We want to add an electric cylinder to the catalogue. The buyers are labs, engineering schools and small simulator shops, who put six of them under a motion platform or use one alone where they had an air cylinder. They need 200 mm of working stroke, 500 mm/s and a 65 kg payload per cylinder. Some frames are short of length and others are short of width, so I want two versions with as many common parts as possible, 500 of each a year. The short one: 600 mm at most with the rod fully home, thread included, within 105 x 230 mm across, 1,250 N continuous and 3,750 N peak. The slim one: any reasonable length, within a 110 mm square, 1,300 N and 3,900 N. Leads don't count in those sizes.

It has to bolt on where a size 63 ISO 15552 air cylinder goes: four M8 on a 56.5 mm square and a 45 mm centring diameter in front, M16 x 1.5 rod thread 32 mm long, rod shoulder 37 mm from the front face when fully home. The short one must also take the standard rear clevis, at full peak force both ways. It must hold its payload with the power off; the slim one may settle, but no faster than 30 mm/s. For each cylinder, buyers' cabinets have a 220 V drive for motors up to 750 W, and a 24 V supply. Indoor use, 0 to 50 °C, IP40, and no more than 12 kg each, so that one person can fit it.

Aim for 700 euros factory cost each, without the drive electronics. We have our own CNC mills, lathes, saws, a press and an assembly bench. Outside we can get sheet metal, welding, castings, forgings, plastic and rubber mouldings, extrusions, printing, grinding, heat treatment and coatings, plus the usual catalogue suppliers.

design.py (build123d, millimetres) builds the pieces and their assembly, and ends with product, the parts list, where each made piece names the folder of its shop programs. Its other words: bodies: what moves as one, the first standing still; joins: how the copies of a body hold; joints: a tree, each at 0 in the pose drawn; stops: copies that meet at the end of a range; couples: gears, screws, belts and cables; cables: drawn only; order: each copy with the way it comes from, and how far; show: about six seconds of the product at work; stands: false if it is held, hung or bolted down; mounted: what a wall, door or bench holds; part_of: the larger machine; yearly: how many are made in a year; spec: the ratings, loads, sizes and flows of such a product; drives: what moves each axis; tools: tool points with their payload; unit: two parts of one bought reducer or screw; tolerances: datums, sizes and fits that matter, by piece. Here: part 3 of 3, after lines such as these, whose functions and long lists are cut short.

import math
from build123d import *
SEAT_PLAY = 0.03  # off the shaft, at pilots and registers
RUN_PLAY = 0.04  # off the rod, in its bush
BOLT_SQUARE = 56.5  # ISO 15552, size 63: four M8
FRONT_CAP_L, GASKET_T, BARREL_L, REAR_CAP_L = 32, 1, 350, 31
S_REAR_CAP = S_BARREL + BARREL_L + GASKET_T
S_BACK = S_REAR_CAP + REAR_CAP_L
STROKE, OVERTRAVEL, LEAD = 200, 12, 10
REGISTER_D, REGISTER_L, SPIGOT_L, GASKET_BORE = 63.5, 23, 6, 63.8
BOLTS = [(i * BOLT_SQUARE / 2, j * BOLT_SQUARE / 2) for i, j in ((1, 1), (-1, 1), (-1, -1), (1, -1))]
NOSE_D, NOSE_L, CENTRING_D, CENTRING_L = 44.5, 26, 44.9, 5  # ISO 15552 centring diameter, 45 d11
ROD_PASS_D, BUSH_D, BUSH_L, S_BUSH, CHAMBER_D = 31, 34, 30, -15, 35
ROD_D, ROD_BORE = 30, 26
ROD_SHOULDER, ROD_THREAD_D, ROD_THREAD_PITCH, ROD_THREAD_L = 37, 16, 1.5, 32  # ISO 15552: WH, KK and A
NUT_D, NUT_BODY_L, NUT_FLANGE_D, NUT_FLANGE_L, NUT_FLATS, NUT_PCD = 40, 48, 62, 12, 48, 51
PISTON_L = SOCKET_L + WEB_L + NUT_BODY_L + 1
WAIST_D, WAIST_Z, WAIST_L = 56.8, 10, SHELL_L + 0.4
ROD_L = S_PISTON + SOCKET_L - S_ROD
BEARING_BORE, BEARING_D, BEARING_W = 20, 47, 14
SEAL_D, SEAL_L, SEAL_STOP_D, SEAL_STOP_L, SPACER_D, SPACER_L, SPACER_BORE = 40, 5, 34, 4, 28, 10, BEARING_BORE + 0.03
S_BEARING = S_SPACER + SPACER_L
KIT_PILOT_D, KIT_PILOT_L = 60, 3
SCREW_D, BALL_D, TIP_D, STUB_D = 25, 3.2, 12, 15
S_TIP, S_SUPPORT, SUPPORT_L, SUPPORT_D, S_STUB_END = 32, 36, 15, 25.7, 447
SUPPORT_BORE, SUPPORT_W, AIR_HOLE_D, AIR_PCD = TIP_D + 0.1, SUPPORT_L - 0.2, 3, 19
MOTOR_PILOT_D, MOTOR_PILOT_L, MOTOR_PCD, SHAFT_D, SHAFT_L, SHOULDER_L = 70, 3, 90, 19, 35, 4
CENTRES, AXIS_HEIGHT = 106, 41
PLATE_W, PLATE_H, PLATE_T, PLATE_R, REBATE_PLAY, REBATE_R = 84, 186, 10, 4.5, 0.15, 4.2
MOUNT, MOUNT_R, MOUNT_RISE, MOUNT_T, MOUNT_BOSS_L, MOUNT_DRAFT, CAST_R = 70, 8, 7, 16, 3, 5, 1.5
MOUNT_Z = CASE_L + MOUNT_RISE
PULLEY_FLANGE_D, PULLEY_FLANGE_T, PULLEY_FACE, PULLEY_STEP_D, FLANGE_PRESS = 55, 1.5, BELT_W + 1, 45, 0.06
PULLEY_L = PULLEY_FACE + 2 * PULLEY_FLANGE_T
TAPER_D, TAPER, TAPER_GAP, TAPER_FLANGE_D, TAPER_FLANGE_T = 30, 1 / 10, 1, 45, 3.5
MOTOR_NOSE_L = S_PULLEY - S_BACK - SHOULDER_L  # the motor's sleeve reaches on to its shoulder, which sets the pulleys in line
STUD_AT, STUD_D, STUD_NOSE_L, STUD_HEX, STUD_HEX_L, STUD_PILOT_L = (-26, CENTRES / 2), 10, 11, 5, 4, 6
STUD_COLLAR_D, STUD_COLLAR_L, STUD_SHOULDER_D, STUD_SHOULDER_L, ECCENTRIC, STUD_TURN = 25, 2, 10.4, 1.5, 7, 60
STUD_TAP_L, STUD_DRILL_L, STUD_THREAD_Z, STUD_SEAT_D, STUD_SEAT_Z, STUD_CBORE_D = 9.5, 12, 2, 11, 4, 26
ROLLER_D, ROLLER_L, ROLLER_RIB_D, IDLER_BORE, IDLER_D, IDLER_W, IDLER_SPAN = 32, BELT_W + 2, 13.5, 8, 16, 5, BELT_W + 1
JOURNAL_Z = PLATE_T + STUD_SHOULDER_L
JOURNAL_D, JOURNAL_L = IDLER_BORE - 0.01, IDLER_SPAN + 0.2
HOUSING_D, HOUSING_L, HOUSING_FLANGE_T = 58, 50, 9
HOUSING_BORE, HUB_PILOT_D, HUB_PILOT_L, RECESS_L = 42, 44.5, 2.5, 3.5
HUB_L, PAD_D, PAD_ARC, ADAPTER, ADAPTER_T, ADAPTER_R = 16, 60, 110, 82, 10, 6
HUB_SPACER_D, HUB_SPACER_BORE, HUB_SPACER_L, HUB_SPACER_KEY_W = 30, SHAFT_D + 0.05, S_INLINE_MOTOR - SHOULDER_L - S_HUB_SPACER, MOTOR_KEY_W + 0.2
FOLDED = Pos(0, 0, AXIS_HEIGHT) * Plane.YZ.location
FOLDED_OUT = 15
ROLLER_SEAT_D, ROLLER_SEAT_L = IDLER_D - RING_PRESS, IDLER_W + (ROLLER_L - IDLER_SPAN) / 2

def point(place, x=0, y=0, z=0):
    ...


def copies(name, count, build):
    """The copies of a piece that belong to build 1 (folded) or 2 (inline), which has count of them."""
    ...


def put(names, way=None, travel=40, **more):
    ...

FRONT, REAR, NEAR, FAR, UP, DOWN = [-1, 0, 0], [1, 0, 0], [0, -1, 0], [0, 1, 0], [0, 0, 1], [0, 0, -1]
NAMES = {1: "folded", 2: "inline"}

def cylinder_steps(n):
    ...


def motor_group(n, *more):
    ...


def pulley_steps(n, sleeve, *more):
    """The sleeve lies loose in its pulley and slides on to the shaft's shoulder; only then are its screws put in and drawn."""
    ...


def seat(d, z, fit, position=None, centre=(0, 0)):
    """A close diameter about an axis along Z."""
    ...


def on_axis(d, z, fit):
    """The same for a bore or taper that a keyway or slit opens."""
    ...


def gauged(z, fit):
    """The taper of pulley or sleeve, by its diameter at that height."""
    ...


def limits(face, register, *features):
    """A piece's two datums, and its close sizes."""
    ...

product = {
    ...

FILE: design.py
    "order": [
        *cylinder_steps(1),
        put("Belt plate-1", REAR, 50), put(copies("Kit screw", 4, 1), REAR),
        motor_group(1), put("@folded motor", FRONT, 50), put(copies("Motor screw", 4, 1), FRONT, 170),
        *pulley_steps(2, "Motor taper sleeve-1", put("Pulley flange-1", FRONT), put("Pulley flange-2", REAR)),
        # The belt is laid between the flanges of the motor's pulley, and never prised over them; the screw's pulley, which has none, then slides into the slack loop.
        put("Toothed belt-1", in_place="wound"), *pulley_steps(1, "Screw taper sleeve-1"),
        # The tensioner goes in slack, is turned by its socket to 150 N a strand and locked by its nut, with the cover off; it is drawn and fitted as set
        {"group": "tensioner", "steps": [
            put("Tensioner roller-1"), put(["Roller bearing outer ring-1", "Roller bearing inner ring-1"], FRONT), put(["Roller bearing outer ring-2", "Roller bearing inner ring-2"], REAR),
            put("Tensioner stud-1", FRONT), put("Roller screw-1", REAR)]},
        put("@tensioner", REAR, 50), put("Tensioner nut-1", FRONT, 20),
        put("Belt cover-1", REAR, 60), put(copies("Cover tie screw", 4, 1), REAR, 50), put(copies("Cover screw", 3, 1), NEAR), put(copies("Cover screw", 3, 2), FAR),
        put(copies("Mounting thread plug", 4, 1), REAR, 15),
        put(["Power plug-1", "Encoder plug-1", "Brake plug-1", *copies("Switch plug", 2, 1)], FAR), put("Cable tie-1", in_place="tied"),
        {"group": "inline build", "steps": [
            *cylinder_steps(2),
            put("Screw coupling hub-1", REAR), put("Hub clamp screw-1", UP), put("Coupling spider-1", REAR),
            put("Coupling housing-1", REAR, 60), put(copies("Kit screw", 4, 2), REAR, 60), put("Motor adapter-1", REAR), put(copies("Adapter screw", 6, 1), REAR),
            motor_group(2, put("Hub spacer-1", FRONT), put("Motor coupling hub-1", FRONT), put("Hub clamp screw-2", UP)), put("@inline motor", REAR, 60), put(copies("Motor screw", 4, 2), REAR, 170),
            put(["Power plug-2", "Encoder plug-2", "Brake plug-2", *copies("Switch plug", 2, 2)], FAR)]},
        put("@inline build", UP, 100),
    ],
    "show": [
        {"move": {"folded rod": OVERTRAVEL + STROKE - FOLDED_OUT, "inline rod": OVERTRAVEL + STROKE}, "seconds": 1.8},
        {"move": {"folded rod": 30, "inline rod": 150}, "seconds": 1.2},
        {"move": {"folded rod": 140, "inline rod": 40}, "seconds": 1.2},
        {"move": {"folded rod": 0, "inline rod": 0}, "seconds": 1.8},
    ],
    # Spigots and pilots are h7 on the size as drawn, in H7 bores. The tapers are gauged: 0.02 on their diameter moves a pulley 0.2.
    "tolerances": {
        "Barrel": limits((BOLTS[0][0] + 5, BOLTS[0][1], -GASKET_T), (REGISTER_D / 2, 0, REGISTER_L / 2), seat(REGISTER_D, REGISTER_L / 2, "H7"), seat(REGISTER_D, BARREL_L - REGISTER_L / 2, "H7", 0.1)),
        "Front cap": limits((0, 35, FRONT_CAP_L), ((REGISTER_D - SEAT_PLAY) / 2, 0, FRONT_CAP_L + 2), seat(REGISTER_D - SEAT_PLAY, FRONT_CAP_L + 2, "h7"),
                            seat(BUSH_D, S_BUSH + BUSH_L / 2, "H7", 0.03), seat(CENTRING_D, -CENTRING_L / 2, "h10")),
        "Rear cap": limits((0, 35, S_BACK), ((KIT_PILOT_D - SEAT_PLAY) / 2, 0, S_BACK + 1), seat(KIT_PILOT_D - SEAT_PLAY, S_BACK + 1, "h7"), seat(BEARING_D, S_BEARING + BEARING_W, "H6", 0.03),
                           seat(REGISTER_D - SEAT_PLAY, S_REAR_CAP - 5, "h7", 0.05), seat(SEAL_D, S_BEARING - 3, "H8")),
        "Rod": limits((14, 0, ROD_L), ((ROD_D - RUN_PLAY) / 2, 0, ROD_L / 2), seat(ROD_D - RUN_PLAY, ROD_L / 2, "h7"), seat(ROD_BORE, ROD_L / 2, "H9", 0.1)),
        "Tip support": limits((0, 7.5, 0), (SUPPORT_BORE / 2, 0, SUPPORT_W / 2), seat(SUPPORT_BORE, SUPPORT_W / 2, "H9"), seat(SUPPORT_D, SUPPORT_W / 2, "h9")),
        "Piston": limits((29, 0, PISTON_L), (NUT_D / 2, 0, PISTON_L / 2), seat(NUT_D, PISTON_L / 2, "H7"), seat(WAIST_D, WAIST_Z + WAIST_L / 2, "h9", 0.05)),
        "Bearing spacer": limits((12, 0, 0), (SPACER_BORE / 2, 0, SPACER_L / 2), seat(SPACER_BORE, SPACER_L / 2, "H7"), seat(SPACER_D, SPACER_L / 2, "h9")),
        "Belt plate": limits((0, CENTRES / 2, 0), (KIT_PILOT_D / 2, 0, PLATE_T / 2), seat(KIT_PILOT_D, PLATE_T / 2, "H7"), seat(MOTOR_PILOT_D, PLATE_T / 2, "H7", 0.1, (0, CENTRES)),
                             seat(STUD_SEAT_D, PLATE_T / 2, "H7", 0.1, STUD_AT)),
        "Belt cover": limits((0, 30, MOUNT_Z), (CENTRING_D / 2, 0, MOUNT_Z + 1), seat(CENTRING_D, MOUNT_Z + 1, "h10")),
        "Pulley": limits((0, 18, 0), (0, (TAPER_D - TAPER * PULLEY_L / 2) / 2, PULLEY_L / 2), gauged(PULLEY_L / 2, "JS7"), seat(PULLEY_STEP_D + FLANGE_PRESS, PULLEY_L - 1, "js7", 0.05)),
        "Pulley flange": limits((0, 25, 0), (PULLEY_STEP_D / 2, 0, 1), seat(PULLEY_STEP_D, 1, "JS7", 0.05)),
        **{name: limits((0, 11, -nose), (0, d / 2, PULLEY_L / 2), on_axis(d, PULLEY_L / 2, "H7"), gauged((PULLEY_L + TAPER_GAP) / 2, "js7"))
           for name, d, nose in (("Screw taper sleeve", STUB_D, 0), ("Motor taper sleeve", SHAFT_D, MOTOR_NOSE_L))},
        "Tensioner stud": limits((0, 9, PLATE_T - STUD_COLLAR_L), ((STUD_SEAT_D - SEAT_PLAY) / 2, 0, STUD_SEAT_Z + 2), seat(STUD_SEAT_D - SEAT_PLAY, STUD_SEAT_Z + 2, "h7"),
                                 seat(JOURNAL_D, JOURNAL_Z + 3, "h7", centre=(ECCENTRIC, 0))),
        "Tensioner roller": limits((12, 0, 0), (ROLLER_SEAT_D / 2, 0, 3), seat(ROLLER_SEAT_D, 3, "JS7"), seat(ROLLER_SEAT_D, ROLLER_L - 3, "JS7", 0.03)),
        "Coupling housing": limits((34, 0, 0), (KIT_PILOT_D / 2, 0, RECESS_L / 2), seat(KIT_PILOT_D, RECESS_L / 2, "H7"), seat(HUB_PILOT_D, HOUSING_L - RECESS_L / 2, "H7", 0.03)),
        "Motor adapter": limits((0, 26, 0), ((HUB_PILOT_D - SEAT_PLAY) / 2, 0, -1), seat(HUB_PILOT_D - SEAT_PLAY, -1, "h7"), seat(MOTOR_PILOT_D, HUB_L + ADAPTER_T - 2, "H7", 0.05)),
        "Hub spacer": limits((0, 12, 0), (0, HUB_SPACER_BORE / 2, HUB_SPACER_L / 2), seat(-HUB_SPACER_BORE, HUB_SPACER_L / 2, "H9")),
    },
    # Mass: an estimate, 11.0 kg for the folded build and 10.2 kg for the inline one.
    "spec": {"grams": 21200, "volts": 220, "watts": 1500, "ip": 40, "rpm": 3000, "celsius": [0, 50],
             "mates": [[f"Rod end-{n}", f"M{ROD_THREAD_D}x{ROD_THREAD_PITCH}"] for n in NAMES] + [[copy, f"holes {BOLT_SQUARE}"] for copy in ("Front cap-1", "Front cap-2", "Belt cover-1")],
             "loads": [{"on": f"Rod end-{n}", "newtons": 3900, "way": REAR} for n in NAMES] + [
                 {"on": "Belt cover-1", "newtons": 3750, "way": way, "at": point(FOLDED, z=S_BACK + MOUNT_Z + MOUNT_BOSS_L)} for way in (FRONT, REAR)]},
}
